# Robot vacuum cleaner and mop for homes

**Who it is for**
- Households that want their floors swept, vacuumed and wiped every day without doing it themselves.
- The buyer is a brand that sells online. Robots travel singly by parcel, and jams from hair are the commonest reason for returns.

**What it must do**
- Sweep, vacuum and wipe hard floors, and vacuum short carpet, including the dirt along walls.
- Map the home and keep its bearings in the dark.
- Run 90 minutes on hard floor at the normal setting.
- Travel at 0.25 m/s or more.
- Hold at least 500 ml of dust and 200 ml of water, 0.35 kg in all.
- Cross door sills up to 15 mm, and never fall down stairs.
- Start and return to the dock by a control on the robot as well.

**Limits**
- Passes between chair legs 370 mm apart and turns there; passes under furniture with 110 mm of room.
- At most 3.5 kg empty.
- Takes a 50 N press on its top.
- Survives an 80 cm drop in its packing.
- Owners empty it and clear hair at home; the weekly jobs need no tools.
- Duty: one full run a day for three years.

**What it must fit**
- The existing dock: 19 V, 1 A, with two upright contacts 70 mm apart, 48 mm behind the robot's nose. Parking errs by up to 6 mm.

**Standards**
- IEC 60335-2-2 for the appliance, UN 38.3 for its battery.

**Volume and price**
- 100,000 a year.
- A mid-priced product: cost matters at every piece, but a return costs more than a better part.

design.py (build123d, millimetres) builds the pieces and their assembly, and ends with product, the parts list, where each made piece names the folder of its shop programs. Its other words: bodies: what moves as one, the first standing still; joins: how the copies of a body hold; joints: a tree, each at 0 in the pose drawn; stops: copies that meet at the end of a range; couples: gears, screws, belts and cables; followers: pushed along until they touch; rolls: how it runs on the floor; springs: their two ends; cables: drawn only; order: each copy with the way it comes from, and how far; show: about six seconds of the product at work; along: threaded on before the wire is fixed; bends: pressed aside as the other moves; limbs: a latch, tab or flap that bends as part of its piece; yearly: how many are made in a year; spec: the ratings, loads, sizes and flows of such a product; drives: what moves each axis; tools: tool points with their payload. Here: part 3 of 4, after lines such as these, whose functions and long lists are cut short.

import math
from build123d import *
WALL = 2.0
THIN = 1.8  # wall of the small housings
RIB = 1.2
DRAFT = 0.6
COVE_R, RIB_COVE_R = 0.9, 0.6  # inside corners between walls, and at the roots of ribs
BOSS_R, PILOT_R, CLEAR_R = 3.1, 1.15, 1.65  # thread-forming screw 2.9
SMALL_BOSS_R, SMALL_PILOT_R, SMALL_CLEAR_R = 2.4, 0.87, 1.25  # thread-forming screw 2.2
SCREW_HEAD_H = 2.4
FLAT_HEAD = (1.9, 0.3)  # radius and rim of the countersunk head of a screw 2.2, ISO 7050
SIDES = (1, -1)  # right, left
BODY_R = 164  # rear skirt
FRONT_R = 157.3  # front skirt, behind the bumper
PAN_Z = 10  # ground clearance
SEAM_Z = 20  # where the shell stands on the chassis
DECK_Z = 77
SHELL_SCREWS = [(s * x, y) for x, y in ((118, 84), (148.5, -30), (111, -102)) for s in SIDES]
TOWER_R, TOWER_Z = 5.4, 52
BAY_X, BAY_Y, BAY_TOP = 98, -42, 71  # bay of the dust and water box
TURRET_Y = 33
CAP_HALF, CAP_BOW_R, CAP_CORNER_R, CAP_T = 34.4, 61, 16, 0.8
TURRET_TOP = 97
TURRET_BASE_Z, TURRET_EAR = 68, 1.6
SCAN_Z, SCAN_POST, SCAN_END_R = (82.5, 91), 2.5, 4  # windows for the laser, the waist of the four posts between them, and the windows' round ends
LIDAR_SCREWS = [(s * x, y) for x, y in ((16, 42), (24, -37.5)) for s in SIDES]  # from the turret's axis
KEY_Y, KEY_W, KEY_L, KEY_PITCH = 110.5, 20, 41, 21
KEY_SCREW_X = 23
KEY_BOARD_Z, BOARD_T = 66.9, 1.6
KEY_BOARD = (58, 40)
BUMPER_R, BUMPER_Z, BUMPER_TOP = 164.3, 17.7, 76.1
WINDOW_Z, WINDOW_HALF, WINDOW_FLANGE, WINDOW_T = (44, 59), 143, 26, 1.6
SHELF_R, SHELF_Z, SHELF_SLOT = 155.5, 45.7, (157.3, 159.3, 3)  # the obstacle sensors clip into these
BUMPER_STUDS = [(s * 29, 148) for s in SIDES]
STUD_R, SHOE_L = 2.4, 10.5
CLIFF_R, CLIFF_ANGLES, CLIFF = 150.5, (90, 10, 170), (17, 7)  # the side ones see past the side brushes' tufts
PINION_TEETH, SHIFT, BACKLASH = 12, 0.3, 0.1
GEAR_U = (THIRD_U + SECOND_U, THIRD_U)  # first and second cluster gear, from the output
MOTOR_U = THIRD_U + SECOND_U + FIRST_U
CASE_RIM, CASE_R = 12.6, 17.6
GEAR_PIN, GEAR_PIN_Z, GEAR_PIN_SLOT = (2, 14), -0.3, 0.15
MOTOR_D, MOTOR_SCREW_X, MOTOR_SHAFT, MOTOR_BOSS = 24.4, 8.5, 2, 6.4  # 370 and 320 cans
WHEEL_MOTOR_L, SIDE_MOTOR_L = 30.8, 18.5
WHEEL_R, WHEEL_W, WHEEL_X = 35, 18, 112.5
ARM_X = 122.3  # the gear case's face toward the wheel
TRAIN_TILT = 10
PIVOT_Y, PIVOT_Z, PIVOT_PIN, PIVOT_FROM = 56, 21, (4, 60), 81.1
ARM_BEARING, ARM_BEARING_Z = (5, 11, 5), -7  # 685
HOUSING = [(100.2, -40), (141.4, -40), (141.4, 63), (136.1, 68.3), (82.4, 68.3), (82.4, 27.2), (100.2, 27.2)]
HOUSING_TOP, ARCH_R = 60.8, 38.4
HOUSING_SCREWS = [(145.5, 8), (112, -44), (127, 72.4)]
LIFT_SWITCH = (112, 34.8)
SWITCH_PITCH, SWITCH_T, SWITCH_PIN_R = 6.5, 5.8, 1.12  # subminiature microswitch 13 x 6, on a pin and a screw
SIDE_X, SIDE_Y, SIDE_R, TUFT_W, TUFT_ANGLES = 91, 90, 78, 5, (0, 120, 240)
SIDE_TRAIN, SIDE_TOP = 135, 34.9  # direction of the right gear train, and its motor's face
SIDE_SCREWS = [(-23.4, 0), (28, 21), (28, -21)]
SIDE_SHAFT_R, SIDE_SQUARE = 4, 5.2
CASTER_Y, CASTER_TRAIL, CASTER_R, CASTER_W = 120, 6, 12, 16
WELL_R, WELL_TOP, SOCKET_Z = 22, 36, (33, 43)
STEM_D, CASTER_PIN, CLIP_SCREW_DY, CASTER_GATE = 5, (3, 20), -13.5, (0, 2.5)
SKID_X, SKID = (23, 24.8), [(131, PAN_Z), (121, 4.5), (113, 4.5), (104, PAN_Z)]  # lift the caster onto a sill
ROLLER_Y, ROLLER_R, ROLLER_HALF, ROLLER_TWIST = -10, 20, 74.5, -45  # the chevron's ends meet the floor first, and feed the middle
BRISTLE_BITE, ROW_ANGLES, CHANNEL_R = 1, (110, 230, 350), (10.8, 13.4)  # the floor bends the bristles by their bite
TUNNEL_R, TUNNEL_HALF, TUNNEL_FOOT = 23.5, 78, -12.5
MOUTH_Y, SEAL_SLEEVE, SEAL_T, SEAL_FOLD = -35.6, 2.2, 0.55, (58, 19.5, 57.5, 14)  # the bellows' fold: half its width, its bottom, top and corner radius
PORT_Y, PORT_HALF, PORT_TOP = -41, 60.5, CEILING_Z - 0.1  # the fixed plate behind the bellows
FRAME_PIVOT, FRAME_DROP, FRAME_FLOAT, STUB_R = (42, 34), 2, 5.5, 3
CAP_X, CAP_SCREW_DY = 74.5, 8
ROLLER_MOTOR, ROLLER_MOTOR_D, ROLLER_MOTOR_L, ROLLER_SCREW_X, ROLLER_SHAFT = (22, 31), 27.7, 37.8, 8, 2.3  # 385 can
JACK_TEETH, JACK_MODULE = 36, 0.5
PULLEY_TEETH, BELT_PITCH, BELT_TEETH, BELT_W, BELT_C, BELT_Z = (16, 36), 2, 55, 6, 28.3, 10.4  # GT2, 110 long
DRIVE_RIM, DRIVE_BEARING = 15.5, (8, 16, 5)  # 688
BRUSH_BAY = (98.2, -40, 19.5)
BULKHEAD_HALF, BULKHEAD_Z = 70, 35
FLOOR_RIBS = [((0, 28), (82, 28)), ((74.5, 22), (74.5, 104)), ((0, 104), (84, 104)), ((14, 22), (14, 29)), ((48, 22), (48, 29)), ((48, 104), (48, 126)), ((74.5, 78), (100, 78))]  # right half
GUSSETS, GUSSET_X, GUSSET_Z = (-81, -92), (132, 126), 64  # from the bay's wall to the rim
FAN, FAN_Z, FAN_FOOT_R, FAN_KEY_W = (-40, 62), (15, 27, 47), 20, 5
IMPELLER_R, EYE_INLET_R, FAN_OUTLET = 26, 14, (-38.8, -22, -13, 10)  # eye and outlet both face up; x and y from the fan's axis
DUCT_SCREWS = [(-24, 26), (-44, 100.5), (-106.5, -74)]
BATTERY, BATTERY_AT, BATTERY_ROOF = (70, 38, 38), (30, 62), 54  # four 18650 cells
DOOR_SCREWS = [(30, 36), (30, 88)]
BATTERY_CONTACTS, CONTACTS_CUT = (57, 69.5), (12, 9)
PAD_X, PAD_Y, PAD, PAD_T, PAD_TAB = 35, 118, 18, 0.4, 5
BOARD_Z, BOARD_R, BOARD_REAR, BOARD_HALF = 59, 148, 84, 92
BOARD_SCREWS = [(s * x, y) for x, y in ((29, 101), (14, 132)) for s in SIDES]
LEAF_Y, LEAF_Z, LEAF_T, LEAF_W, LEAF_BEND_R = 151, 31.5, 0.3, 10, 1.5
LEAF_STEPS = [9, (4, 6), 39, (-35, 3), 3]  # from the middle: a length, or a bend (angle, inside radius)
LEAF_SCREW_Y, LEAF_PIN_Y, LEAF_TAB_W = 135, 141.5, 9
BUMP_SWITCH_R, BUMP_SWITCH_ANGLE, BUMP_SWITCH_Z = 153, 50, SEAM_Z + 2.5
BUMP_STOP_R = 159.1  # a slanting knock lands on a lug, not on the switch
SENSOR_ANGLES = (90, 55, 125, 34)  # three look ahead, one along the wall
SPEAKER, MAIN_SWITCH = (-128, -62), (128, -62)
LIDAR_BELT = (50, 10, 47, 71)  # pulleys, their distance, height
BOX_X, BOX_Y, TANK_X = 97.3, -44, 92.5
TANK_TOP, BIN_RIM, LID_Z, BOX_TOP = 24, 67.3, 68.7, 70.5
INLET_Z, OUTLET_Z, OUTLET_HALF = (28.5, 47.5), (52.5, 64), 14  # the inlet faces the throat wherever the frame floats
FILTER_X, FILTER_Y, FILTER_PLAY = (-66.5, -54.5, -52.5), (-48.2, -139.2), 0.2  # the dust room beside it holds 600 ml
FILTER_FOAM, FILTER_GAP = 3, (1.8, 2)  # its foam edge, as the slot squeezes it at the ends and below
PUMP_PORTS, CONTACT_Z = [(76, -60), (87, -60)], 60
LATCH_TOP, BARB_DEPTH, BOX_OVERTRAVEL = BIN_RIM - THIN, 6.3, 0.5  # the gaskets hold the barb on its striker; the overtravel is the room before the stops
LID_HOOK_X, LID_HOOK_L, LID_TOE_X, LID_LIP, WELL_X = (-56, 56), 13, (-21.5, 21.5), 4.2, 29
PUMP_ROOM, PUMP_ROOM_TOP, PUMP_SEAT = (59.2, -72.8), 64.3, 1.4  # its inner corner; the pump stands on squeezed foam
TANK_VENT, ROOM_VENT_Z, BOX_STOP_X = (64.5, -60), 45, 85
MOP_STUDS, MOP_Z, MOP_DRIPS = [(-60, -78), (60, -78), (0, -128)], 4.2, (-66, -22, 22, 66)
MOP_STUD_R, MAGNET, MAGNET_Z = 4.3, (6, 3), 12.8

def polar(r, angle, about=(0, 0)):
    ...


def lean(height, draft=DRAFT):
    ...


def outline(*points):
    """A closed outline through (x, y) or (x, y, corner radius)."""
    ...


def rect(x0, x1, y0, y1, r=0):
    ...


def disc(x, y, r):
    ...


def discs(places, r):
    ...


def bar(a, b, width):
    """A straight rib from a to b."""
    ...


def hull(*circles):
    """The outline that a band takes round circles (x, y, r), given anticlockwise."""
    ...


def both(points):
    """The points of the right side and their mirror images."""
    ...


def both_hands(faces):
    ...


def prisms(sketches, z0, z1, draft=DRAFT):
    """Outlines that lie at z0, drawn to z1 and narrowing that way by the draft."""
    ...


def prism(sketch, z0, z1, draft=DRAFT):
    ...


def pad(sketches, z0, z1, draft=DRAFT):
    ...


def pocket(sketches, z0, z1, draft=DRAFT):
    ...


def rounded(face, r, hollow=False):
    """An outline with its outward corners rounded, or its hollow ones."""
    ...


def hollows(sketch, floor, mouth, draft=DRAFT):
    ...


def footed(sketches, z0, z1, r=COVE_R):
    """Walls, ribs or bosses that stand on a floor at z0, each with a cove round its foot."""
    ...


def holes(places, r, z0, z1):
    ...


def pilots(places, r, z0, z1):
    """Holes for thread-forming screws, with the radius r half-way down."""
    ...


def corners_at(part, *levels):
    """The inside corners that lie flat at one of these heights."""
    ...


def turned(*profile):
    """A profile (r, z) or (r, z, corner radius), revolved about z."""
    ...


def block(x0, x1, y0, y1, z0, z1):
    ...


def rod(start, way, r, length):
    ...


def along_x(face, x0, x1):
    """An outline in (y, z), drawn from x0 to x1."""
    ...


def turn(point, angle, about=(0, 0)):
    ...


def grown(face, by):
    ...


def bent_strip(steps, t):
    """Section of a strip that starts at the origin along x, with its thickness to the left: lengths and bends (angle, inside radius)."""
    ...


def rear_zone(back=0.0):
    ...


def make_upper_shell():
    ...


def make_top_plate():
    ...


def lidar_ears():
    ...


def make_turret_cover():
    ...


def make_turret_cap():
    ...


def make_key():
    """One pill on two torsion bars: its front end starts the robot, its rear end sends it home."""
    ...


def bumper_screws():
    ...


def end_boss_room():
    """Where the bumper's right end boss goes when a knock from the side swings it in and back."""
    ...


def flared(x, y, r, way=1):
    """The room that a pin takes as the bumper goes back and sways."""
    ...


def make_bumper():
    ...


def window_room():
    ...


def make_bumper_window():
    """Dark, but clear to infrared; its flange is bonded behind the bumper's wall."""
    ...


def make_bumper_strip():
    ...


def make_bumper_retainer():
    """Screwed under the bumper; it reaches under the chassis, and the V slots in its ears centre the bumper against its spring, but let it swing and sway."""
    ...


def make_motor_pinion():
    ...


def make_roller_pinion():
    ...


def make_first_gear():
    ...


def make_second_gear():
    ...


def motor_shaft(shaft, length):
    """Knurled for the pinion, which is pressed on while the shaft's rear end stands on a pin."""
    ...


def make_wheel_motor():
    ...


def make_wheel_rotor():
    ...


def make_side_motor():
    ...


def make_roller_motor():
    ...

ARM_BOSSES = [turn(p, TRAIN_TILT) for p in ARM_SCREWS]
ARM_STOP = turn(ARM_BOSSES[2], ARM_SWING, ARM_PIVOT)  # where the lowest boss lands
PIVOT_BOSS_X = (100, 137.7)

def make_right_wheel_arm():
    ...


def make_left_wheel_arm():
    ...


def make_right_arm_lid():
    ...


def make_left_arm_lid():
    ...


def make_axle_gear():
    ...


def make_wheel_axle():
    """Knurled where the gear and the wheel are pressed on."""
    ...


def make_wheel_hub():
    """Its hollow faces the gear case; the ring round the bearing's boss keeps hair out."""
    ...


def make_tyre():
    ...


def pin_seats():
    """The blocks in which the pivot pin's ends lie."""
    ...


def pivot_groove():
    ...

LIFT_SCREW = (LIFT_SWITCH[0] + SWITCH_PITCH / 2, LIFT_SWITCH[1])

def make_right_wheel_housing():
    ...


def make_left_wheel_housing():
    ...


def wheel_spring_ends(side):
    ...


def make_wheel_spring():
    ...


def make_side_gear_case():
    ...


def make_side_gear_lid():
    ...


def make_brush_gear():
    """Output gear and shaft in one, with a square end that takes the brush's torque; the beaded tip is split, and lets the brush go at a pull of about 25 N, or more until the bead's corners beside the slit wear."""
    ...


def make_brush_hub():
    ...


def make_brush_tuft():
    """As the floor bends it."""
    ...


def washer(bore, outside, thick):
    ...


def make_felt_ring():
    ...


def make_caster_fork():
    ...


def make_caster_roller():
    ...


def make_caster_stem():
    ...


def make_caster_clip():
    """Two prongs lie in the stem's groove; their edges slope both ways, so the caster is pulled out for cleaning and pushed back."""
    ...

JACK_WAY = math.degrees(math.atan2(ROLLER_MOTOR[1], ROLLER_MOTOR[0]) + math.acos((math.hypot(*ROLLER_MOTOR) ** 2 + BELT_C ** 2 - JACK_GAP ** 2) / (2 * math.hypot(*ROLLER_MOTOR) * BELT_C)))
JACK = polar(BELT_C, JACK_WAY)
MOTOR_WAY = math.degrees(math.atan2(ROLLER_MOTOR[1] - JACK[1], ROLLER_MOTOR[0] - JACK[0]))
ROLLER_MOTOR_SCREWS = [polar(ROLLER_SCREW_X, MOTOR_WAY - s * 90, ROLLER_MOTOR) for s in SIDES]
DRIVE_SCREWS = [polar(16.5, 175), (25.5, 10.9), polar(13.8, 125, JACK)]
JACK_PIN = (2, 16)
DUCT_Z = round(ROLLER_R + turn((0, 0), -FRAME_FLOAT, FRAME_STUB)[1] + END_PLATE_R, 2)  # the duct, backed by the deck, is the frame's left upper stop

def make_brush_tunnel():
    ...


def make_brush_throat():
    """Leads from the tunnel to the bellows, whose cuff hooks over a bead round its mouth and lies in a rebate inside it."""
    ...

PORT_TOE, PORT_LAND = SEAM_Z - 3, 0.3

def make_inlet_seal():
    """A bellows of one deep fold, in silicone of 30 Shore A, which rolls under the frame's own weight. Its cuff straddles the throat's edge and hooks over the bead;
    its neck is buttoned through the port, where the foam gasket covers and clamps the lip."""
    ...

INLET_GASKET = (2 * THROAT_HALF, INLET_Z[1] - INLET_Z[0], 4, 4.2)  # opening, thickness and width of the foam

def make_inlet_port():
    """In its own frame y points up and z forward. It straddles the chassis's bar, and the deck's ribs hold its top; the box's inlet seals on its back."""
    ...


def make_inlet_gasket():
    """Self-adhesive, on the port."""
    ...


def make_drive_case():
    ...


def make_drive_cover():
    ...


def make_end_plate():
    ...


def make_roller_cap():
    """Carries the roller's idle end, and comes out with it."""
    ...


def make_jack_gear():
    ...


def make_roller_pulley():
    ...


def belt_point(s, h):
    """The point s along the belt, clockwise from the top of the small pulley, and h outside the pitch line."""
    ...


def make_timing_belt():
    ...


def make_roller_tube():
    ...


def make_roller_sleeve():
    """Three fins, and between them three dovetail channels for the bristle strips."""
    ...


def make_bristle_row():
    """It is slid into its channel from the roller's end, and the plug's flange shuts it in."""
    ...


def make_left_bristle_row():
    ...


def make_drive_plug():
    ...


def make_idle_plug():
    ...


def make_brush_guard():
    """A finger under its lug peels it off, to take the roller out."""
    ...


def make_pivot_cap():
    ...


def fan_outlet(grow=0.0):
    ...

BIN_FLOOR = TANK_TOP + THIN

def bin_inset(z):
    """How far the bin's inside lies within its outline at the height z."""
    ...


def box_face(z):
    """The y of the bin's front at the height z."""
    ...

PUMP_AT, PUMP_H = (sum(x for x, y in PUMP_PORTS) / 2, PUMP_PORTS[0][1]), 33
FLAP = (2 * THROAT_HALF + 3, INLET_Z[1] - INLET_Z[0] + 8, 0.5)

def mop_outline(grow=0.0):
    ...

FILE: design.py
def make_mop_plate():
    """The pump fills a gutter in bursts, and four fine holes drain it evenly onto the cloth. Three studs take the drag; magnets hold it up."""
    top, gutter = MOP_Z + THIN, PUMP_PORTS[1][1]
    with BuildPart() as plate:
        pad(mop_outline(), MOP_Z, top, 0)
        pad(mop_outline() - mop_outline(-1.4), top, top + 1.6, 0)
        pad([rect(-91, 91, gutter - 4.5, gutter + 4.5, 3) - rect(-89.6, 89.6, gutter - 3.1, gutter + 3.1, 1.6), rect(-30, 30, -140, -138.6)], top, PAN_Z, 1)
        pad(discs(MOP_STUDS, MOP_STUD_R + 0.1), top, MAGNET_Z - 0.3, 1)
        holes(MOP_STUDS, MAGNET[0] / 2 + 0.05, MAGNET_Z, MAGNET_Z - MAGNET[1])
        pocket(discs(MOP_STUDS, MAGNET[0] / 2), MOP_Z, MAGNET_Z - MAGNET[1] - THIN, 1)
        holes([(x, gutter) for x in MOP_DRIPS], 0.45, MOP_Z, top)
    return plate.part


CLOTH_T = 5  # the floor presses its pile down to 4.2


def make_mop_cloth():
    with BuildPart() as cloth:
        with BuildSketch():
            add(mop_outline(1.5))
        extrude(amount=CLOTH_T)
    return cloth.part

# ---- chassis

def pan(wall=0.0):
    """The part of the floor that hangs low; its edge is a ramp for sills."""
    low, high, back = PAN_Z + wall, SEAM_Z - WALL + wall, 0.4 * wall
    bowl = turned((0, low), (138 - back, low), (146 - back, high), (146 - back, high + 1), (0, high + 1))
    return bowl & along_x(outline((BAY_Y + wall + 0.15, low), (131 - back, low), (139 - back, high), (139 - back, high + 1), (BAY_Y + wall, high + 1)), -170, 170)


def side_place(point, side):
    """A point of a side gear case, in the plan of the chassis."""
    x, y = turn(point, SIDE_TRAIN)
    return side * (SIDE_X + x), SIDE_Y + y


def bump_switch_holes(way):
    """The inner (1) or outer (-1) hole of the right and the left bump switch."""
    return both([turn((BUMP_SWITCH_R, way * SWITCH_PITCH / 2), BUMP_SWITCH_ANGLE)])


def battery_outline(grow=0.0):
    (x, y), (length, width, _) = BATTERY_AT, BATTERY
    return rect(x - length / 2 - grow, x + length / 2 + grow, y - width / 2 - grow, y + width / 2 + grow, 2 + grow)


SIDE_BOSSES = [side_place(p, s) for s in SIDES for p in SIDE_SCREWS]
SIDE_SEAT_Z = SIDE_TOP - CASE_RIM - THIN
HOUSING_BOSSES = [(s * x, y) for s in SIDES for x, y in HOUSING_SCREWS]
CAP_SCREWS = [(s * CAP_X, FRAME_PIVOT[0] + d * CAP_SCREW_DY) for s in SIDES for d in SIDES]
LEAF_SEAT_Z = LEAF_Z + LEAF_W + LEAF_BEND_R
DOOR_CUP_R, DOOR_CUP_Z = 5, PAN_Z + 4.6


def make_chassis():
    floor, under = PAN_Z + WALL, SEAM_Z - WALL
    tub = outline(*HOUSING)
    brush_x, brush_rear, brush_front = BRUSH_BAY
    posts = [(BOARD_SCREWS[:2], BOARD_Z), (DUCT_SCREWS, DUCT_Z)]
    with BuildPart() as chassis:
        # the rim, and on it the walls of the box's bay with their gussets
        pad(disc(0, 0, FRONT_R) + (disc(0, 0, BODY_R) & rear_zone()), under, SEAM_Z, 0)
        wall = (outline((LID_HOOK_X[1] + 7, BAY_Y + WALL), (LID_HOOK_X[1] + 7, BAY_Y - 0.3), (BAY_X - 0.2, BAY_Y - 0.3), (BAY_X - 0.2, -170), (BAY_X + WALL + 0.2, -170), (BAY_X + WALL + 0.2, BAY_Y + WALL)) & disc(0, 0, BODY_R - 3)).face()
        pad(both_hands([rounded(wall, COVE_R, hollow=True)]), SEAM_Z, BAY_TOP - 1)
        braced = prism(rounded((wall + [rect(BAY_X + 1, x, y - 1, y + 1) for y, x in zip(GUSSETS, GUSSET_X)]).face(), COVE_R, hollow=True), SEAM_Z, GUSSET_Z)
        braced -= [Solid.extrude(Plane.XZ.offset(-y - 2) * outline((x + 1, SEAM_Z + 8), (x + 1, GUSSET_Z), (BAY_X + 8, GUSSET_Z)), (0, -4, 0)) for y, x in zip(GUSSETS, GUSSET_X)]
        add([braced, braced.mirror(Plane.YZ)])
        fillet(corners_at(chassis.part, SEAM_Z).filter_by_position(Axis.Y, -170, BAY_Y - 1), COVE_R)
        pocket(rect(-TANK_X - 0.4, TANK_X + 0.4, -50, BAY_Y - 0.4), SEAM_Z, SEAM_Z + 1)
        # the outside: pan, wheel tubs and the feet of the outer bosses
        add(pan())
        fillet(corners_at(chassis.part, under).filter_by_position(Axis.Y, BAY_Y - 1, BAY_Y + 1), COVE_R)
        pad(both_hands([grown(tub, 0.3), pin_seats()[1]]), under + 1, PAN_Z)
        pad(discs(HOUSING_BOSSES + SIDE_BOSSES, BOSS_R + 0.2), under + 1, PAN_Z)
        skid = along_x(outline(*SKID), 0, 50) & prism(rect(*SKID_X, 0, 170), PAN_Z, 0, 2)
        add([skid, skid.mirror(Plane.YZ)])
        room = chassis.part + block(-170, 170, -170, 170, under + 1, DECK_Z)
        add(pan(WALL), mode=Mode.SUBTRACT)
        # what stands on the floor
        stand = floor - 0.1
        features = footed(both_hands([tub]) + discs(HOUSING_BOSSES, BOSS_R), floor, PIVOT_Z)
        features += prisms(both_hands([*pin_seats(), rect(PIVOT_BOSS_X[0] - 2.5, PIVOT_BOSS_X[0] - 0.3, PIVOT_Y - 5, PIVOT_Y + 5)]), stand, PIVOT_Z)
        features += footed(discs(SIDE_BOSSES, BOSS_R), floor, SIDE_SEAT_Z)
        features += footed([rect(-brush_x - 2.5, brush_x + 2.5, brush_rear - 1, brush_front + 3.5)], floor, SEAM_Z)
        features += prisms(discs(SHELL_SCREWS[:2], TOWER_R), stand, TOWER_Z) + footed(discs(SHELL_SCREWS[2:], TOWER_R - 0.1), SEAM_Z, TOWER_Z)
        features += footed([disc(0, CASTER_Y, WELL_R + WALL)], floor, WELL_TOP)
        features += footed(both_hands([bar(a, b, RIB + 0.2) for a, b in FLOOR_RIBS]), floor, under + 1, RIB_COVE_R)
        features += [post for places, top in posts for post in footed(discs(places, 4.9), floor, top - 8)]
        add([piece for feature in features for piece in (feature & room).solids()])
        fillet(corners_at(chassis.part, SEAM_Z).filter_by_position(Axis.Y, CASTER_Y + WELL_R - 2, 170), COVE_R)
        pad(battery_outline(1.4 + WALL), stand, BATTERY_ROOF + WALL)
        pad(battery_outline(3.2 + WALL), stand, floor + WALL, 0)
        pad(discs(DOOR_SCREWS, DOOR_CUP_R + WALL), stand, DOOR_CUP_Z + WALL)
        pad(discs(DOOR_SCREWS, BOSS_R), DOOR_CUP_Z, DOOR_CUP_Z + 9.5)
        add(footed([disc(*FAN, FAN_FOOT_R + WALL) - disc(*FAN, FAN_FOOT_R + 0.15) - Pos(*FAN) * fan_key(0.15)], floor, FAN_Z[0] + 7, RIB_COVE_R))
        for places, top in posts:
            pad(discs(places, BOSS_R), top - 8, top)
        pad(discs(CAP_SCREWS, SMALL_BOSS_R + 0.2) + [rect(s * CAP_X - 1.4, s * CAP_X + 1.4, FRAME_PIVOT[0] - CAP_SCREW_DY, FRAME_PIVOT[0] + CAP_SCREW_DY) for s in SIDES], stand, FRAME_PIVOT[1])
        pad(rect(-BULKHEAD_HALF, BULKHEAD_HALF, brush_front + 0.6, brush_front + 2.9), SEAM_Z, BULKHEAD_Z)
        # on the caster's well: socket, bosses of its clip and the board, seat of the bumper's spring
        add(footed([disc(0, CASTER_Y, 4.8)], WELL_TOP, SOCKET_Z[1]))
        pad(disc(0, CASTER_Y + CLIP_SCREW_DY, SMALL_BOSS_R + 0.3), WELL_TOP, SOCKET_Z[1])
        add(footed(discs(BOARD_SCREWS[2:], BOSS_R + 0.1), WELL_TOP, BOARD_Z))
        pad([disc(0, LEAF_SCREW_Y, SMALL_BOSS_R + 0.3), rect(-1.4, 1.4, LEAF_SCREW_Y, LEAF_PIN_Y + 1.8)], WELL_TOP, LEAF_SEAT_Z)
        pad(disc(0, LEAF_PIN_Y, 0.95), LEAF_SEAT_Z, LEAF_SEAT_Z + 1.5, 3)
        # in the bay: the box's stops, and notches for the duct and the contacts
        pad(both_hands([rect(BOX_STOP_X - 1, BOX_STOP_X + 1, BOX_Y + BOX_OVERTRAVEL, BAY_Y + 1)]), SEAM_Z, SEAM_Z + 12)  # the box is pushed home against these
        pocket([rect(-110, -55, BAY_Y - 1, -35), rect(-110, -90, -49.5, -35)], BAY_TOP, DUCT_Z)
        pocket(rect(PUMP_PORTS[0][0] - 5.2, PUMP_PORTS[1][0] + 5.2, -50, -35), BAY_TOP, CONTACT_Z - 5)
        pad((disc(0, 0, BODY_R - WALL - 0.15) - disc(0, 0, BODY_R - WALL - 1.5)) & outline(*both([(170, -12), (170, -124), (BAY_X + 3, -124), (BAY_X + 3, -12)])) - rect(-BAY_X - 3, BAY_X + 3, -170, 0), SEAM_Z, SEAM_Z + 2.5, 0)  # locates the shell
        # speaker's seat, seats of the bump switches, studs of the bumper
        add(Pos(*SPEAKER) * turned((12, SEAM_Z), (15.6, SEAM_Z), (15.5, SEAM_Z + 3.5), (14.1, SEAM_Z + 3.5), (14.1, SEAM_Z + 1), (12, SEAM_Z + 1)))
        pad(discs(bump_switch_holes(1) + bump_switch_holes(-1), SMALL_BOSS_R), SEAM_Z, BUMP_SWITCH_Z)
        pad(discs(bump_switch_holes(1), SWITCH_PIN_R), BUMP_SWITCH_Z, BUMP_SWITCH_Z + 5, 0)
        pad(both_hands([Rot(0, 0, BUMP_SWITCH_ANGLE) * rect(FRONT_R - 1, BUMP_STOP_R, -3, 3, 1)]), SEAM_Z, under)
        pad(discs(BUMPER_STUDS, STUD_R), under, BUMPER_Z - WALL, 0)
        pocket(discs(BUMPER_STUDS, 1), SEAM_Z, under - 0.5, 2)
        # hollows from below
        hollows(disc(0, CASTER_Y, WELL_R - lean(WELL_TOP - WALL - PAN_Z)), WELL_TOP - WALL, PAN_Z)
        pad(disc(0, CASTER_Y, 4.8), WELL_TOP - WALL, SOCKET_Z[0], 0)
        hollows(battery_outline(1.4 - lean(BATTERY_ROOF - PAN_Z)), BATTERY_ROOF, PAN_Z)
        pocket(battery_outline(3.2), PAN_Z, floor, 0)
        pocket(discs(DOOR_SCREWS, DOOR_CUP_R + 0.2), PAN_Z, DOOR_CUP_Z, 1)
        pocket(discs(SHELL_SCREWS, TOWER_R - 1.7), PAN_Z, TOWER_Z - WALL)
        for places, top in posts:
            pocket(discs(places, 3.1), PAN_Z, top - 10)
        pocket([rect(-brush_x, brush_x, brush_rear + 0.1, brush_front, 2), rect(-TANK_X - 0.5, TANK_X + 0.5, -170, BAY_Y)], PAN_Z, SEAM_Z)
        # wheel tubs: room, opening, lower stop, grooves of the pivot pin
        saddle = rect(PIVOT_BOSS_X[0] - 2.4, PIVOT_BOSS_X[0] - 0.4, PIVOT_Y - 5, PIVOT_Y + 5)
        rise = lean(PIVOT_Z - floor)
        bottom = grown(tub, -THIN - rise) - [grown(seat, rise) for seat in (saddle, pin_seats()[1])]
        pocket(both_hands([bottom & rect(HOUSING[0][0] + THIN + rise, 170, -170, ARM_STOP[0] - 2.6)]), floor, PIVOT_Z, -DRAFT)
        for half in both_hands([bottom & rect(0, 170, 0, 170)]):
            hollows(half, floor, PIVOT_Z)
        pocket(both_hands([rect(HOUSING[0][0] + THIN + 0.1, HOUSING[1][0] - THIN - 0.1, HOUSING[0][1] + THIN + 0.1, ARM_STOP[0] - 2.6)]), PAN_Z, floor, 0)
        pad(both_hands([rect(ARM_X + 1, CASE_RIM + ARM_X + THIN - 0.2, ARM_STOP[0] - 1.6, ARM_STOP[0] + 1.6)]), floor, WHEEL_R + ARM_STOP[1] - SMALL_BOSS_R, 0)
        add([pivot_groove(), pivot_groove().mirror(Plane.YZ), *(rod((s * CAP_X - 4, *FRAME_PIVOT), (1, 0, 0), STUB_R + 0.1, 8) for s in SIDES)], mode=Mode.SUBTRACT)
        # openings in rim and floor
        ways = [Rot(0, 0, a) * rect(CLIFF_R - CLIFF[1] / 2, CLIFF_R + CLIFF[1] / 2, -CLIFF[0] / 2, CLIFF[0] / 2) for a in CLIFF_ANGLES]
        for (x, y), short in zip(bumper_screws()[1:-1], (0, 0.56, 0.56, 0)):  # the bumper's two middle bosses take a knock on the ends of their notches
            ways.append(flared(x, y + short, SMALL_BOSS_R + 0.5, -1))
        ways += both_hands([end_boss_room()])
        ways += [Pos(*MAIN_SWITCH) * rect(-6.75, 6.75, -4.25, 4.25)]  # cut-out of a 15 x 10.5 rocker
        ways += [Pos(*SPEAKER) * rect(x - 1, x + 1, -math.sqrt(115 - x * x), math.sqrt(115 - x * x), 0.9) for x in (-8, -4, 0, 4, 8)]
        pocket(ways, under, SEAM_Z, 0)
        slots = [rect(s * PAD_X - PAD_TAB / 2 - 0.2, s * PAD_X + PAD_TAB / 2 + 0.2, PAD_Y + d * (PAD / 2 - 0.3), PAD_Y + d * (PAD / 2 + 1.2)) for s in SIDES for d in SIDES]
        pocket(slots + [disc(s * SIDE_X, SIDE_Y, SIDE_SHAFT_R + 0.4) for s in SIDES], PAN_Z, floor, 0)
        pocket(Pos(*BATTERY_CONTACTS) * rect(*(s * v / 2 for v in CONTACTS_CUT for s in (-1, 1))), BATTERY_ROOF, BATTERY_ROOF + WALL, 0)
        # screw holes and the caster's socket
        holes(SHELL_SCREWS, CLEAR_R, TOWER_Z - WALL, TOWER_Z)
        pilots(HOUSING_BOSSES + SIDE_BOSSES, PILOT_R, PIVOT_Z, PAN_Z + 1.2)
        pilots(DOOR_SCREWS, PILOT_R, DOOR_CUP_Z, DOOR_CUP_Z + 8.3)
        for places, top in posts:
            pilots(places, PILOT_R, top, top - 10)
        pocket(discs(BOARD_SCREWS[2:], PILOT_R + 0.05), BOARD_Z, WELL_TOP + 1)
        pocket(discs(CAP_SCREWS, SMALL_PILOT_R + 0.05), FRAME_PIVOT[1], FRAME_PIVOT[1] - 18)
        pilots(bump_switch_holes(-1), SMALL_PILOT_R, BUMP_SWITCH_Z, under)
        pilots([(0, LEAF_SCREW_Y)], SMALL_PILOT_R, LEAF_SEAT_Z, WELL_TOP)
        pilots([(0, CASTER_Y + CLIP_SCREW_DY)], SMALL_PILOT_R, SOCKET_Z[1], WELL_TOP)
        pocket(disc(0, CASTER_Y, STEM_D / 2 + 0.2), SOCKET_Z[1], SOCKET_Z[0])
    return chassis.part


def make_battery_door():
    floor = PAN_Z + WALL
    with BuildPart() as door:
        pad(battery_outline(3), PAN_Z, floor, 0)
        pad(discs(DOOR_SCREWS, DOOR_CUP_R), PAN_Z, DOOR_CUP_Z, 1)
        pad([rect(BATTERY_AT[0] + x - RIB / 2, BATTERY_AT[0] + x + RIB / 2, BATTERY_AT[1] - 17, BATTERY_AT[1] + 17) for x in (-27, -9, 9, 27)], floor, floor + THIN, 0)
        pocket(discs(DOOR_SCREWS, 3.2), PAN_Z, DOOR_CUP_Z - WALL, 1)
        holes(DOOR_SCREWS, CLEAR_R, PAN_Z, DOOR_CUP_Z)
    return door.part


PAD_BEND_R, PAD_FOLD = 0.4, 2.5
PAD_STEPS = [PAD / 2, (90, PAD_BEND_R), WALL - 2 * PAD_BEND_R, (90, PAD_BEND_R), PAD_FOLD]  # from the middle, as set


def charging_pad(steps):
    with BuildPart() as contact:
        with BuildSketch():
            RectangleRounded(PAD, PAD - 1, 1.5)
        extrude(amount=PAD_T)
        tab = along_x(bent_strip(steps, PAD_T), -PAD_TAB / 2, PAD_TAB / 2)
        add([tab, tab.rotate(Axis.Z, 180)])
    return contact.part


def make_charging_pad():
    """Its two tabs pass through the floor and are folded over."""
    return charging_pad(PAD_STEPS)


LEAF_TAB_L = LEAF_Y - LEAF_BEND_R - LEAF_SCREW_Y + 4


def make_bumper_spring():
    with BuildPart() as spring:
        wing = prism(bent_strip(LEAF_STEPS, LEAF_T), 0, LEAF_W, 0)
        add([wing, wing.mirror(Plane.YZ)])
        tab = bent_strip([LEAF_W, (90, LEAF_BEND_R), LEAF_TAB_L], LEAF_T)
        add(Solid.extrude(Plane((-LEAF_TAB_W / 2, LEAF_T, 0), x_dir=(0, 0, 1), z_dir=(1, 0, 0)) * tab, (LEAF_TAB_W, 0, 0)))
        holes([(0, LEAF_SCREW_Y - LEAF_Y)], SMALL_CLEAR_R, LEAF_W + 1, LEAF_W + 3)
        holes([(0, LEAF_PIN_Y - LEAF_Y)], 1, LEAF_W + 1, LEAF_W + 3)
    return spring.part


# ---- boards

BOARD_CORNER_Y = math.sqrt(BOARD_R ** 2 - BOARD_HALF ** 2)
REAR_SOCKETS = {"speaker": ("PH", -79), "fan": ("XH", -67), "keys": ("GH", -30), "lidar": ("PH", 32), "roller": ("XH", 44), "battery": ("VH", 56), "pump": ("PH", 67), "main switch": ("GH", 75)}  # x
SIDE_SOCKETS = {"wheel": ("PH", 95), "cliff": ("GH", 109.5)}  # y
FRONT_SOCKETS = {"right bump": ("GH", 60.5), "right brush": ("PH", 73), "charging pads": ("PH", 80), "front cliff": ("GH", 85), "bumper": ("GH", 97),
                 "left brush": ("PH", 107), "left bump": ("GH", 119.5)}  # angle
SOCKETS = {  # JST series, middle of the mouth, and the way it faces
    **{name: (kind, x, BOARD_REAR, -90) for name, (kind, x) in REAR_SOCKETS.items()},
    **{f"{hand} {name}": (kind, s * BOARD_HALF, y, 90 - 90 * s) for hand, s in zip(("right", "left"), SIDES) for name, (kind, y) in SIDE_SOCKETS.items()},
    **{name: (kind, *polar(BOARD_R - 0.3, a), a) for name, (kind, a) in FRONT_SOCKETS.items()},
}
KEY_SOCKET_X = -22


def make_main_board():
    with BuildPart() as board:
        with BuildSketch():
            Circle(BOARD_R)
            add(rect(-BOARD_HALF, BOARD_HALF, BOARD_REAR, 170), mode=Mode.INTERSECT)
            with Locations(*BOARD_SCREWS):
                Circle(1.6, mode=Mode.SUBTRACT)
        extrude(amount=BOARD_T)
    return board.part


def make_key_board():
    with BuildPart() as board:
        with BuildSketch():
            Rectangle(*KEY_BOARD)
            with Locations(*((s * KEY_SCREW_X, 0) for s in SIDES)):
                Circle(1.35, mode=Mode.SUBTRACT)
        extrude(amount=BOARD_T)
    return board.part


# ---- bought units and standard parts

LIDAR_PLATE_Z, LIDAR_HEAD_R = TURRET_BASE_Z - WALL, 30


def make_lidar_base():
    """Base with its ring bearing, coil and board, and the motor under its tail."""
    tail = (0, -LIDAR_BELT[2])
    with BuildPart() as base:
        pad([hull((0, 0, 32), (*tail, 13.5)), *lidar_ears()], LIDAR_PLATE_Z, TURRET_BASE_Z, 0)
        pad(disc(0, 0, 27), LIDAR_PLATE_Z, LIDAR_PLATE_Z - 8, 2)
        pad(disc(*tail, MOTOR_D / 2), LIDAR_PLATE_Z, LIDAR_PLATE_Z - 12.3, 0)
        pad(rect(24, 31, -6, 6), LIDAR_PLATE_Z, LIDAR_PLATE_Z - 5, 0)  # socket
        holes([(0, 0)], 12.55, TURRET_BASE_Z, LIDAR_PLATE_Z - 6)
        holes([tail], 1.02, TURRET_BASE_Z, LIDAR_PLATE_Z - 8)
        holes(LIDAR_SCREWS, CLEAR_R, LIDAR_PLATE_Z, TURRET_BASE_Z)
    return base.part


def belt_groove(d):
    return Solid.make_torus(d / 2, 1.02, Plane.XY.offset(LIDAR_BELT[3]))


def make_lidar_head():
    d, _, _, z = LIDAR_BELT
    eye = sum(SCAN_Z) / 2
    with BuildPart() as head:
        add(turned((0, LIDAR_PLATE_Z - 5.95), (12.5, LIDAR_PLATE_Z - 5.95), (12.5, z - 2.2), (d / 2 + 0.5, z - 2.2), (d / 2 + 0.5, z + 3), (LIDAR_HEAD_R, z + 3), (LIDAR_HEAD_R, SCAN_Z[1] + 1.5, 2), (0, SCAN_Z[1] + 1.5)))
        add([belt_groove(d), rod((-12, 21, eye), (0, 1, 0), 3, 12), rod((12, 21, eye), (0, 1, 0), 4, 12)], mode=Mode.SUBTRACT)  # laser and lens
    return head.part


def make_lidar_pulley():
    _, d, _, z = LIDAR_BELT
    with BuildPart() as pulley:
        add(turned((0, LIDAR_PLATE_Z - 7.95), (1, LIDAR_PLATE_Z - 7.95), (1, z - 2), (d / 2 + 0.8, z - 2), (d / 2 + 0.8, z + 2), (0, z + 2)))
        add(belt_groove(d), mode=Mode.SUBTRACT)
    return pulley.part


def make_lidar_belt():
    big, small, apart, z = LIDAR_BELT
    path = hull((0, 0, big / 2), (0, -apart, small / 2)).outer_wire().moved(Pos(0, 0, z))
    with BuildPart() as belt:
        with BuildSketch(Plane(path @ 0, z_dir=path % 0)):
            Circle(1)
        sweep(path=path)
    return belt.part


def fan_key(grow=0.0):
    """A lug on the motor's foot, which keeps the fan from turning in its ring."""
    return rect(-FAN_KEY_W / 2 - grow, FAN_KEY_W / 2 + grow, FAN_FOOT_R - 2, FAN_FOOT_R + 2.5 + grow)


def make_fan_housing():
    (foot, low, top), x0 = FAN_Z, FAN_OUTLET[0]
    with BuildPart() as housing:
        pad([disc(0, 2.2, IMPELLER_R + 4.5), rect(x0 - 2.8, 0, -8, 9, 2)], low, top, 0)
        pad(fan_outlet(2.8), top - 7.7, top, 0)
        pad([disc(0, 0, FAN_FOOT_R), fan_key()], foot, low, 0)
        pocket([disc(0, 2.2, IMPELLER_R + 3), rect(x0 - 1.3, 0, -6.5, 7.5)], low + 1.5, top - WALL, 0)
        pocket(fan_outlet(), top - 6.2, top, 0)
        holes([(0, 0)], EYE_INLET_R, top - WALL, top)
        holes([(0, 0)], 12.5, foot + 5, low + 1.5)
        holes([(0, 0)], 1.52, foot + 1, low)
    return housing.part


def make_fan_impeller():
    foot, low, top = FAN_Z
    with BuildPart() as impeller:
        add(turned((0, foot + 1.05), (1.5, foot + 1.05), (1.5, foot + 6), (12, foot + 6), (12, low + 3), (IMPELLER_R, low + 3), (IMPELLER_R, low + 4), (8, low + 4), (3, low + 9), (0, low + 9)))
        pad([bar(polar(13, a), polar(IMPELLER_R - 0.6, a - 32), 1) for a in range(0, 360, 40)], low + 4, top - 4, 0)
        pad(disc(0, 0, IMPELLER_R) - disc(0, 0, EYE_INLET_R), top - 4, top - 3, 0)
    return impeller.part


BATTERY_Z = PAN_Z + WALL + THIN + BATTERY[2] / 2


def make_battery():
    length, width, high = BATTERY
    with BuildPart() as pack:
        with BuildSketch(Plane.YZ):
            RectangleRounded(width, high, 9.2)
        extrude(amount=length / 2, both=True)
    return pack.part


def make_battery_contacts():
    """Three spring contacts in a clip-in block; z = 0 is the underside of the wall that holds it. A pack put in the wrong way round misses them."""
    length, width = (v / 2 - 0.1 for v in CONTACTS_CUT)
    barb = outline((width - 0.1, WALL), (width + 0.5, WALL), (width - 0.1, WALL + 1.5))
    with BuildPart() as contacts:
        pad(rect(-length, length, -width, width), 0, WALL + 1.5, 0)
        pad(rect(-length, length, -width - 1.2, width + 1.2), 0, -1.2, 0)
        add([along_x(barb, -2, 2).rotate(Axis.Z, a) for a in (0, 180)])
        pad([rect(x - 1, x + 1, -3, 1.5) for x in (-4, 0, 4)], -1.2, BATTERY_Z + BATTERY[2] / 2 - BATTERY_ROOF, 0)
    return contacts.part


def make_cliff_sensor():
    """Infrared lamp and receiver in a clip-in case; z = 0 is the top of the wall that holds it."""
    length, width = CLIFF[0] / 2 - 0.1, CLIFF[1] / 2 - 0.1
    barb = outline((length - 0.1, -WALL), (length + 0.5, -WALL), (length - 0.1, -4))
    with BuildPart() as sensor:
        pad(rect(-width, width, -length, length), -4, 7, 0)
        pad(rect(-width, width, -length - 2, length + 2), 0, 1.5, 0)
        add([along_x(barb, -2, 2).rotate(Axis.Z, a) for a in (0, 180)])
        holes([(0, s * 4) for s in SIDES], 2.3, -4, -1)
    return sensor.part


def make_obstacle_sensor():
    """It stands on the window's shelf, with a barbed foot through the slot."""
    high, (inner, outer, half), under = WINDOW_Z[1] - 2, SHELF_SLOT, WINDOW_Z[0] + 0.1
    foot = outline(*both([(half - 0.1, SHELF_Z), (half - 0.1, under), (half + 0.4, under), (half - 0.4, under - 1.5)]))
    with BuildPart() as sensor:
        add(block(SHELF_R, BUMPER_R, -8, 8, SHELF_Z, high) & Pos(-0.2, 0) * window_room())
        add(along_x(foot, inner + 0.1, outer - 0.1))
        add([rod((SHELF_R + 2.5, y, sum(WINDOW_Z) / 2), (1, 0, 0), 1.9, 4) for y in (-4.6, 0, 4.6)], mode=Mode.SUBTRACT)
    return sensor.part


SWITCH_HINGE, SWITCH_LIFT = (-5.4, 5.3, SWITCH_T / 2), 18


def make_switch_case():
    with BuildPart() as case:
        pad(rect(-6.4, 6.4, -1.5, 5, 0.4), 0, SWITCH_T, 0)
        pad([rect(x - 0.25, x + 0.25, -5, -1.5) for x in (-5.08, 0, 5.08)], SWITCH_T / 2 - 0.6, SWITCH_T / 2 + 0.6, 0)  # terminals
        holes([(s * SWITCH_PITCH / 2, 0) for s in SIDES], SWITCH_PIN_R + 0.03, 0, SWITCH_T)
        pocket([disc(*SWITCH_HINGE[:2], 0.65), rect(-3.2, -0.25, 2.2, 5.1)], SWITCH_T / 2 - 1.7, SWITCH_T / 2 + 1.7, 0)
    return case.part


def make_switch_lever():
    hinge = SWITCH_HINGE[:2]
    with BuildPart() as lever:
        pad([disc(*hinge, 0.6), bar(hinge, polar(10.8, SWITCH_LIFT, hinge), 0.3)], SWITCH_T / 2 - 1.6, SWITCH_T / 2 + 1.6, 0)
        add(rod((-1.5, 4, SWITCH_T / 2), (0, 1, 0), 0.8, 2.5))  # plunger
    return lever.part


def make_main_switch():
    with BuildPart() as housing:
        pad(rect(-7.5, 7.5, -5.25, 5.25, 1), 0, 1.5, 0)
        pad(rect(-6.6, 6.6, -4.1, 4.1), 0, -10.5, 0)
        with BuildSketch(Plane.XZ):
            Polygon((6.55, -0.8), (6.75, -WALL), (7.3, -2.4), (6.55, -6.8), align=None)  # snap wedges
            mirror(about=Plane.YZ)
        extrude(amount=1.9, both=True)
        pad([rect(x - 0.4, x + 0.4, -1.4, 1.4) for x in (0, 5)], -10.5, -16.5, 0)
        add([block(-5.6, 5.6, -3.4, 3.4, -4, 2), rod((0, -3.85, 0.75), (0, 1, 0), 0.65, 7.7)], mode=Mode.SUBTRACT)
    return housing.part


def make_main_rocker():
    with BuildPart() as rocker:
        with BuildSketch(Plane.XZ.shift_origin((0, 0, 0.75))):
            Circle(5.45)
            add(Rot(0, 0, 11) * outline((0, 1.05), (5.45, 2.1), (5.45, -2), (-5.45, -2), (-5.45, 2.1)), mode=Mode.INTERSECT)
        extrude(amount=3.25, both=True)
        add(rod((0, -3.8, 0.75), (0, 1, 0), 0.6, 7.6))
    return rocker.part


def make_speaker():
    with BuildPart() as speaker:
        add(turned((0, 1.2), (5, 1.8), (12, 0.6), (12, 0), (14, 0), (14, 1.2), (11, 2.6), (6.75, 2.6), (6.75, 5), (0, 5)))
    return speaker.part


def make_pump():
    """Its inlet reaches to the tank's floor; its outlet ends over the standpipe."""
    (x, y), foot = PUMP_AT, BIN_FLOOR + PUMP_SEAT
    with BuildPart() as pump:
        pad(rect(x - 10.5, x + 10.5, y - 10.5, y + 10.5, 4), foot, foot + 14, 0)
        pad(disc(x, y, 10) & rect(x - 11, x + 11, y - 7.7, y + 7.7), foot + 14, foot + PUMP_H, 0)
        pad([rect(u - 1, u + 1, y, y + 0.5) for u, _ in PUMP_PORTS], foot + PUMP_H, foot + PUMP_H + 1.8, 0)  # terminals
        for port, end in zip(PUMP_PORTS, (PAN_Z + THIN + 1, TANK_TOP + 0.4)):
            pad(disc(*port, 2) - disc(*port, 1.1), foot, end, 0)
    return pump.part


def make_contact_rivet():
    with BuildPart() as rivet:
        add(turned((0, -3.5), (1.5, -3.5), (1.5, 0), (3, 0), (3, 0.8, 0.4), (0, 0.8)))
    return rivet.part


def make_box_contacts():
    """Two spring pins in a block that is pushed into a notch of the bay's wall; a rib of the shell keeps it there."""
    (left, _), (right, _) = PUMP_PORTS
    foot = CONTACT_Z - 5
    with BuildPart() as contacts:
        add(block(left - 5, right + 5, BAY_Y - 1, BAY_Y + 4.5, foot - 4, CONTACT_Z + 4))
        add(block(left - 6, right + 6, BAY_Y + 0.07, BAY_Y + WALL - 0.37, foot - 5, foot), mode=Mode.SUBTRACT)
        add([rod((x, box_face(CONTACT_Z) + 0.8, CONTACT_Z), (0, 1, 0), 1, 2) for x in (left, right)])
    return contacts.part


FILTER_FOOT = BIN_FLOOR + FILTER_GAP[1]


def filter_frame(x0, x1):
    front, rear = FILTER_Y
    add(block(x0, x1, front, rear, FILTER_FOOT, BIN_RIM))
    add(block(x0, x1, front - 4, rear + 4, FILTER_FOOT + 2.5, BIN_RIM - 2.5), mode=Mode.SUBTRACT)


def make_filter():
    (left, right, _), (front, rear) = FILTER_X, FILTER_Y
    folds = [(right - 2 if k % 2 else left + 2, front - 3 + (rear - front + 6) * k / 44) for k in range(45)]
    with BuildPart() as cassette:
        filter_frame(left, right)
        pad(outline(*((x + 1, y) for x, y in folds), *((x - 1, y) for x, y in reversed(folds))), FILTER_FOOT + 2, BIN_RIM - 2, 0)
        pad(Pos(left, (front + rear) / 2) * rect(-7, 1, -10, 10, 0.9), BIN_RIM - 2.5, BIN_RIM - 1, 0)  # grip
    return cassette.part


def make_filter_gasket():
    """Squeezed by two fifths at both ends, it seals the cassette in its slot and holds it there when the bin is tipped."""
    (left, right, _), (front, rear) = FILTER_X, FILTER_Y
    with BuildPart() as edge:
        add(block(left + 1, right - 1, front + FILTER_FOAM, rear - FILTER_FOAM, FILTER_FOOT - FILTER_FOAM, BIN_RIM))
        add(block(left, right, front, rear, FILTER_FOOT, BIN_RIM), mode=Mode.SUBTRACT)
    return edge.part


def make_mesh():
    (_, left, right), (front, rear) = FILTER_X, FILTER_Y
    with BuildPart() as screen:
        filter_frame(left, right)
        add(block(right - 0.9, right - 0.5, front - 1, rear + 1, FILTER_FOOT + 1, BIN_RIM - 1))
    return screen.part


def pan_screw(d, length, head, high, point):
    """Origin under the head; the shank points to -z."""
    tip = (0.1 * d, -length) if point else (d / 2 - 0.3, -length)
    with BuildPart() as screw:
        add(turned((0, -length), tip, (d / 2, (0.8 * d if point else 0.3) - length), (d / 2, 0), (head / 2, 0), (head / 2, high, high * 0.55), (0, high)))
        pocket([bar((-head / 4, 0), (head / 4, 0), 0.6), bar((0, -head / 4), (0, head / 4), 0.6)], high, high * 0.35, 0)
    return screw.part


def make_retainer_screw():
    """Origin in the head's flat top."""
    (head, rim), r, length = FLAT_HEAD, 1.1, 6.5
    with BuildPart() as screw:
        add(turned((0, -length), (0.2, -length), (r, 1.8 - length), (r, r - head - rim), (head, -rim), (head, 0), (0, 0)))
        pocket([bar((-1, 0), (1, 0), 0.5), bar((0, -1), (0, 1), 0.5)], 0, -0.8, 0)
    return screw.part


def dowel(d, length):
    with BuildPart() as pin:
        Cylinder(d / 2, length, align=(Align.CENTER, Align.CENTER, Align.MIN))
        chamfer(pin.edges().filter_by(GeomType.CIRCLE), d / 10)
    return pin.part


def bearing_rings(bore, outside, width):
    race = bore + 0.32 * (outside - bore)
    return washer(bore, race, width), washer(race + 0.1, outside, width)

def plain_disc(d, thick):
    with BuildPart() as piece:
        Cylinder(d / 2, thick, align=(Align.CENTER, Align.CENTER, Align.MIN))
    return piece.part


# ---- places

UP, DOWN = (0, 0, 1), (0, 0, -1)
HANDS = (("right", 1, 1), ("left", -1, 2))  # name, side, copy
ROLLER_AT = Pos(0, ROLLER_Y, ROLLER_R)
OVER = Rot(180, 0, 0)


def on_side(side, x, y, z):
    """A frame whose z points outward along the axles."""
    return Plane((side * x, y, z), x_dir=(0, side, 0), z_dir=(side, 0, 0)).location


def in_arm(side, point=(0, 0), z=0.0, spin=None):
    return on_side(side, ARM_X, 0, WHEEL_R) * Location((side * point[0], point[1], z), 0 if spin is None else 90 + side * (spin - 90))


def in_side_drive(side, point=(0, 0), z=0.0, spin=0.0):
    way = polar(1, SIDE_TRAIN)
    return Plane((side * SIDE_X, SIDE_Y, SIDE_TOP), x_dir=(side * way[0], way[1], 0), z_dir=DOWN).location * Location((*point, z), spin)


def in_frame(point=(0, 0), z=0.0, spin=0.0, side=1):
    return on_side(side, TUNNEL_HALF, ROLLER_Y, ROLLER_R) * Location((*point, z), spin)


def trains(u, z=0.0, spin=0.0, v=0.0):
    """The same place in all four gear trains: right and left wheel, right and left side brush."""
    return [in_arm(s, turn((u, v), TRAIN_TILT), z, TRAIN_TILT + spin) for s in SIDES] + [in_side_drive(s, (u, v), z, spin) for s in SIDES]


def facing_forward(x, y, z):
    return Plane((x, y, z), x_dir=(-1, 0, 0), z_dir=(0, 1, 0)).location


def on_bin(x, z, out=0.0):
    """On the bin's front wall, which leans by its draft."""
    return facing_forward(x, box_face(z) + out, z) * Rot(-DRAFT, 0, 0)


def switch_places():
    """Right and left lift switch, right and left bump switch; the left ones lie on their other side."""
    flip = {1: Pos(), -1: Pos(0, 0, SWITCH_T) * Rot(0, 180, 0)}
    lift = [Pos(s * LIFT_SWITCH[0], LIFT_SWITCH[1], HOUSING_TOP) * flip[s] for s in SIDES]
    return lift + [Rot(0, 0, s * (BUMP_SWITCH_ANGLE - 90)) * Pos(0, BUMP_SWITCH_R, BUMP_SWITCH_Z) * flip[s] for s in SIDES]


def belt_tooth_angle(s, centre):
    x, y = belt_point((int(s / BELT_PITCH) + 0.5) * BELT_PITCH, 0)
    return math.degrees(math.atan2(y, x - centre)) + JACK_WAY + 180


IN_MESH = 180 / PINION_TEETH  # a pinion's gap faces the wheel's tooth
JACK_SPIN = belt_tooth_angle(BELT_TEETH * BELT_PITCH - 7, 0)
ROLLER_SPIN = belt_tooth_angle(BELT_TEETH * BELT_PITCH / 2 - 7, BELT_C)
ROLLER_PINION_SPIN = MOTOR_WAY + IN_MESH + (MOTOR_WAY - JACK_SPIN) * JACK_TEETH / PINION_TEETH
PLUG_Z = ROLLER_HALF - TUNNEL_HALF
FLAP_AT = facing_forward(0, BOX_Y - bin_inset(sum(INLET_Z) / 2 + 2.5) - FLAP[2], sum(INLET_Z) / 2 + 2.5) * Rot(DRAFT, 0, 0)

if __name__ == "__main__":
    screw, small_screw, motor_screw = pan_screw(2.9, 9.5, 5.5, SCREW_HEAD_H, True), pan_screw(2.2, 6.5, 4.2, 1.8, True), pan_screw(2.5, 5, 5, 2.1, False)
    pinion_gear, first_gear, second_gear, axle_gear, brush_gear = make_motor_pinion(), make_first_gear(), make_second_gear(), make_axle_gear(), make_brush_gear()
    wheel_motor, wheel_rotor, side_motor, side_rotor = make_wheel_motor(), make_wheel_rotor(), make_side_motor(), motor_shaft(MOTOR_SHAFT, SIDE_MOTOR_L)
    gear_pin, pivot_pin, axle, hub, tyre = dowel(*GEAR_PIN), dowel(*PIVOT_PIN), make_wheel_axle(), make_wheel_hub(), make_tyre()
    axle_rings, drive_rings, wheel_spring = bearing_rings(*ARM_BEARING), bearing_rings(*DRIVE_BEARING), make_wheel_spring()
    side_case, side_lid, brush_hub, tuft, felt = make_side_gear_case(), make_side_gear_lid(), make_brush_hub(), make_brush_tuft(), make_felt_ring()
    switch_case, switch_lever, cliff_sensor, obstacle_sensor = make_switch_case(), make_switch_lever(), make_cliff_sensor(), make_obstacle_sensor()
    bristles, pivot_cap, charge_pad, rivet = make_bristle_row(), make_pivot_cap(), make_charging_pad(), make_contact_rivet()
    flat_screw, switch_screw, magnet = make_retainer_screw(), pan_screw(2.2, 9.5, 4.2, 1.8, True), plain_disc(*MAGNET)
    left_bristles, membrane = make_left_bristle_row(), plain_disc(7, 0.3)
    turret, caster = Pos(0, TURRET_Y), Pos(0, CASTER_Y)
    assembly = Compound(children=[
        make_chassis(),  # Chassis-1
        make_upper_shell(),  # Upper shell-1
        *[Pos(x, y, TOWER_Z - WALL) * OVER * screw for x, y in SHELL_SCREWS],  # Shell screw
        make_top_plate(),  # Top plate-1
        turret * make_turret_cover(),  # Turret cover-1
        turret * Pos(0, 0, TURRET_TOP - CAP_T) * make_turret_cap(),  # Turret cap-1
        turret * make_lidar_base(),  # Lidar base-1
        turret * make_lidar_head(),  # Lidar head-1
        turret * Pos(0, -LIDAR_BELT[2]) * make_lidar_pulley(),  # Lidar pulley-1
        turret * make_lidar_belt(),  # Lidar belt-1
        *[turret * Pos(x, y, LIDAR_PLATE_Z) * OVER * screw for x, y in LIDAR_SCREWS],  # Lidar screw
        Pos(0, KEY_Y) * make_key(),  # Key-1
        Pos(0, KEY_Y, KEY_BOARD_Z) * make_key_board(),  # Key board-1
        *[Pos(s * KEY_SCREW_X, KEY_Y, KEY_BOARD_Z) * OVER * small_screw for s in SIDES],  # Key screw
        make_bumper(),  # Bumper-1
        make_bumper_window(),  # Bumper window-1
        make_bumper_strip(),  # Bumper strip-1
        make_bumper_retainer(),  # Bumper retainer-1
        *[Pos(x, y, BUMPER_Z - WALL) * OVER * flat_screw for x, y in bumper_screws()],  # Retainer screw
        Pos(0, LEAF_Y, LEAF_Z) * make_bumper_spring(),  # Bumper spring-1
        Pos(0, LEAF_SCREW_Y, LEAF_SEAT_Z + LEAF_T) * small_screw,  # Spring screw-1
        *[Rot(0, 0, a) * obstacle_sensor for a in SENSOR_ANGLES],  # Obstacle sensor
        *[Rot(0, 0, a) * Pos(CLIFF_R, 0, SEAM_Z) * cliff_sensor for a in CLIFF_ANGLES],  # Cliff sensor
        *[place * switch_case for place in switch_places()],  # Microswitch
        *[place * switch_lever for place in switch_places()],  # Microswitch lever
        *[Pos(x, y, z + SWITCH_T) * switch_screw for places, z in ((both([LIFT_SCREW]), HOUSING_TOP), (bump_switch_holes(-1), BUMP_SWITCH_Z)) for x, y in places],  # Switch screw
        in_arm(1) * make_right_wheel_arm(),  # Right wheel arm-1
        in_arm(-1) * make_left_wheel_arm(),  # Left wheel arm-1
        in_arm(1) * make_right_arm_lid(),  # Right arm lid-1
        in_arm(-1) * make_left_arm_lid(),  # Left arm lid-1
        *[in_arm(s, p, CASE_RIM + THIN) * small_screw for s in SIDES for p in ARM_BOSSES],  # Arm screw
        make_right_wheel_housing(),  # Right wheel housing-1
        make_left_wheel_housing(),  # Left wheel housing-1
        *[Pos(x, y, PIVOT_Z + WALL) * screw for x, y in HOUSING_BOSSES],  # Housing screw
        *[on_side(s, PIVOT_FROM, PIVOT_Y, PIVOT_Z) * pivot_pin for s in SIDES],  # Pivot pin
        *[Plane(a, z_dir=b - a).location * wheel_spring for a, b in map(wheel_spring_ends, SIDES)],  # Wheel spring
        *[place * wheel_motor for place in trains(MOTOR_U, 0, 90)[:2]],  # Wheel motor
        *[place * wheel_rotor for place in trains(MOTOR_U)[:2]],  # Wheel rotor
        *[place * side_motor for place in trains(MOTOR_U, 0, 90)[2:]],  # Side motor
        *[place * side_rotor for place in trains(MOTOR_U)[2:]],  # Side rotor
        *[trains(MOTOR_U, WALL, 0, s * MOTOR_SCREW_X)[k] * motor_screw for k in range(4) for s in SIDES],  # Motor screw
        *[place * pinion_gear for place in trains(MOTOR_U, 0, IN_MESH)],  # Motor pinion
        *[place * first_gear for place in trains(GEAR_U[0], 0, IN_MESH)],  # First gear
        *[place * second_gear for place in trains(GEAR_U[1], 0, IN_MESH)],  # Second gear
        *[trains(u, GEAR_PIN_Z)[k] * gear_pin for k in range(4) for u in GEAR_U],  # Gear pin
        *[place * axle_gear for place in trains(0)[:2]],  # Axle gear
        *[place * brush_gear for place in trains(0)[2:]],  # Brush gear
        *[in_arm(s) * axle for s in SIDES],  # Wheel axle
        *[in_arm(s, z=ARM_BEARING_Z) * axle_rings[0] for s in SIDES],  # Axle bearing inner
        *[in_arm(s, z=ARM_BEARING_Z) * axle_rings[1] for s in SIDES],  # Axle bearing outer
        *[on_side(s, WHEEL_X, 0, WHEEL_R) * hub for s in SIDES],  # Wheel hub
        *[on_side(s, WHEEL_X, 0, WHEEL_R) * tyre for s in SIDES],  # Tyre
        *[in_side_drive(s) * side_case for s in SIDES],  # Side gear case
        *[in_side_drive(s) * side_lid for s in SIDES],  # Side gear lid
        *[Pos(x, y, SIDE_SEAT_Z + 2 * THIN) * screw for x, y in SIDE_BOSSES],  # Side screw
        *[Pos(s * SIDE_X, SIDE_Y, PAN_Z + WALL) * felt for s in SIDES],  # Felt ring
        *[Pos(s * SIDE_X, SIDE_Y) * brush_hub for s in SIDES],  # Brush hub
        *[Location((s * SIDE_X, SIDE_Y, 0), a) * tuft for s in SIDES for a in TUFT_ANGLES],  # Brush tuft
        caster * make_caster_fork(),  # Caster fork-1
        caster * make_caster_stem(),  # Caster stem-1
        caster * Pos(0, 0, SOCKET_Z[1]) * make_caster_clip(),  # Caster clip-1
        caster * Pos(0, CLIP_SCREW_DY, SOCKET_Z[1] + WALL) * small_screw,  # Clip screw-1
        on_side(1, 0, CASTER_Y - CASTER_TRAIL, CASTER_R) * make_caster_roller(),  # Caster roller-1
        on_side(1, -CASTER_PIN[1] / 2, CASTER_Y - CASTER_TRAIL, CASTER_R) * dowel(*CASTER_PIN),  # Caster pin-1
        ROLLER_AT * make_brush_tunnel(),  # Brush tunnel-1
        facing_forward(0, MOUTH_Y, ROLLER_R) * make_brush_throat(),  # Brush throat-1
        facing_forward(0, MOUTH_Y, ROLLER_R) * make_inlet_seal(),  # Inlet seal-1
        facing_forward(0, PORT_Y, 0) * make_inlet_port(),  # Inlet port-1
        facing_forward(0, PORT_Y - PORT_LAND - INLET_GASKET[2], sum(INLET_Z) / 2) * make_inlet_gasket(),  # Inlet gasket-1
        in_frame() * make_drive_case(),  # Drive case-1
        in_frame() * make_drive_cover(),  # Drive cover-1
        *[in_frame(p, DRIVE_RIM + THIN) * small_screw for p in DRIVE_SCREWS],  # Cover screw
        in_frame(side=-1) * make_end_plate(),  # End plate-1
        in_frame(ROLLER_MOTOR, 0, MOTOR_WAY + 90) * make_roller_motor(),  # Roller motor-1
        in_frame(ROLLER_MOTOR) * motor_shaft(ROLLER_SHAFT, ROLLER_MOTOR_L),  # Roller rotor-1
        *[in_frame(p, WALL) * motor_screw for p in ROLLER_MOTOR_SCREWS],  # Roller motor screw
        in_frame(ROLLER_MOTOR, 0, ROLLER_PINION_SPIN) * make_roller_pinion(),  # Roller pinion-1
        in_frame(JACK, 0, JACK_SPIN) * make_jack_gear(),  # Jack gear-1
        in_frame(JACK) * dowel(*JACK_PIN),  # Jack pin-1
        in_frame(JACK, BELT_Z, JACK_WAY + 180) * make_timing_belt(),  # Timing belt-1
        in_frame(spin=ROLLER_SPIN) * make_roller_pulley(),  # Roller pulley-1
        in_frame(z=1) * drive_rings[0],  # Drive bearing inner-1
        in_frame(z=1) * drive_rings[1],  # Drive bearing outer-1
        ROLLER_AT * make_roller_tube(),  # Roller tube-1
        ROLLER_AT * make_roller_sleeve(),  # Roller sleeve-1
        *[ROLLER_AT * Rot(a, 0, 0) * bristles for a in ROW_ANGLES],  # Bristle row
        *[ROLLER_AT * Rot(a, 0, 0) * left_bristles for a in ROW_ANGLES],  # Left bristle row
        in_frame(z=PLUG_Z, spin=ROLLER_SPIN) * make_drive_plug(),  # Drive plug-1
        in_frame(z=PLUG_Z, side=-1) * make_idle_plug(),  # Idle plug-1
        in_frame(z=PLUG_Z - 8, side=-1) * dowel(4, 18),  # Roller pin-1
        in_frame(side=-1) * make_roller_cap(),  # Roller cap-1
        ROLLER_AT * make_brush_guard(),  # Brush guard-1
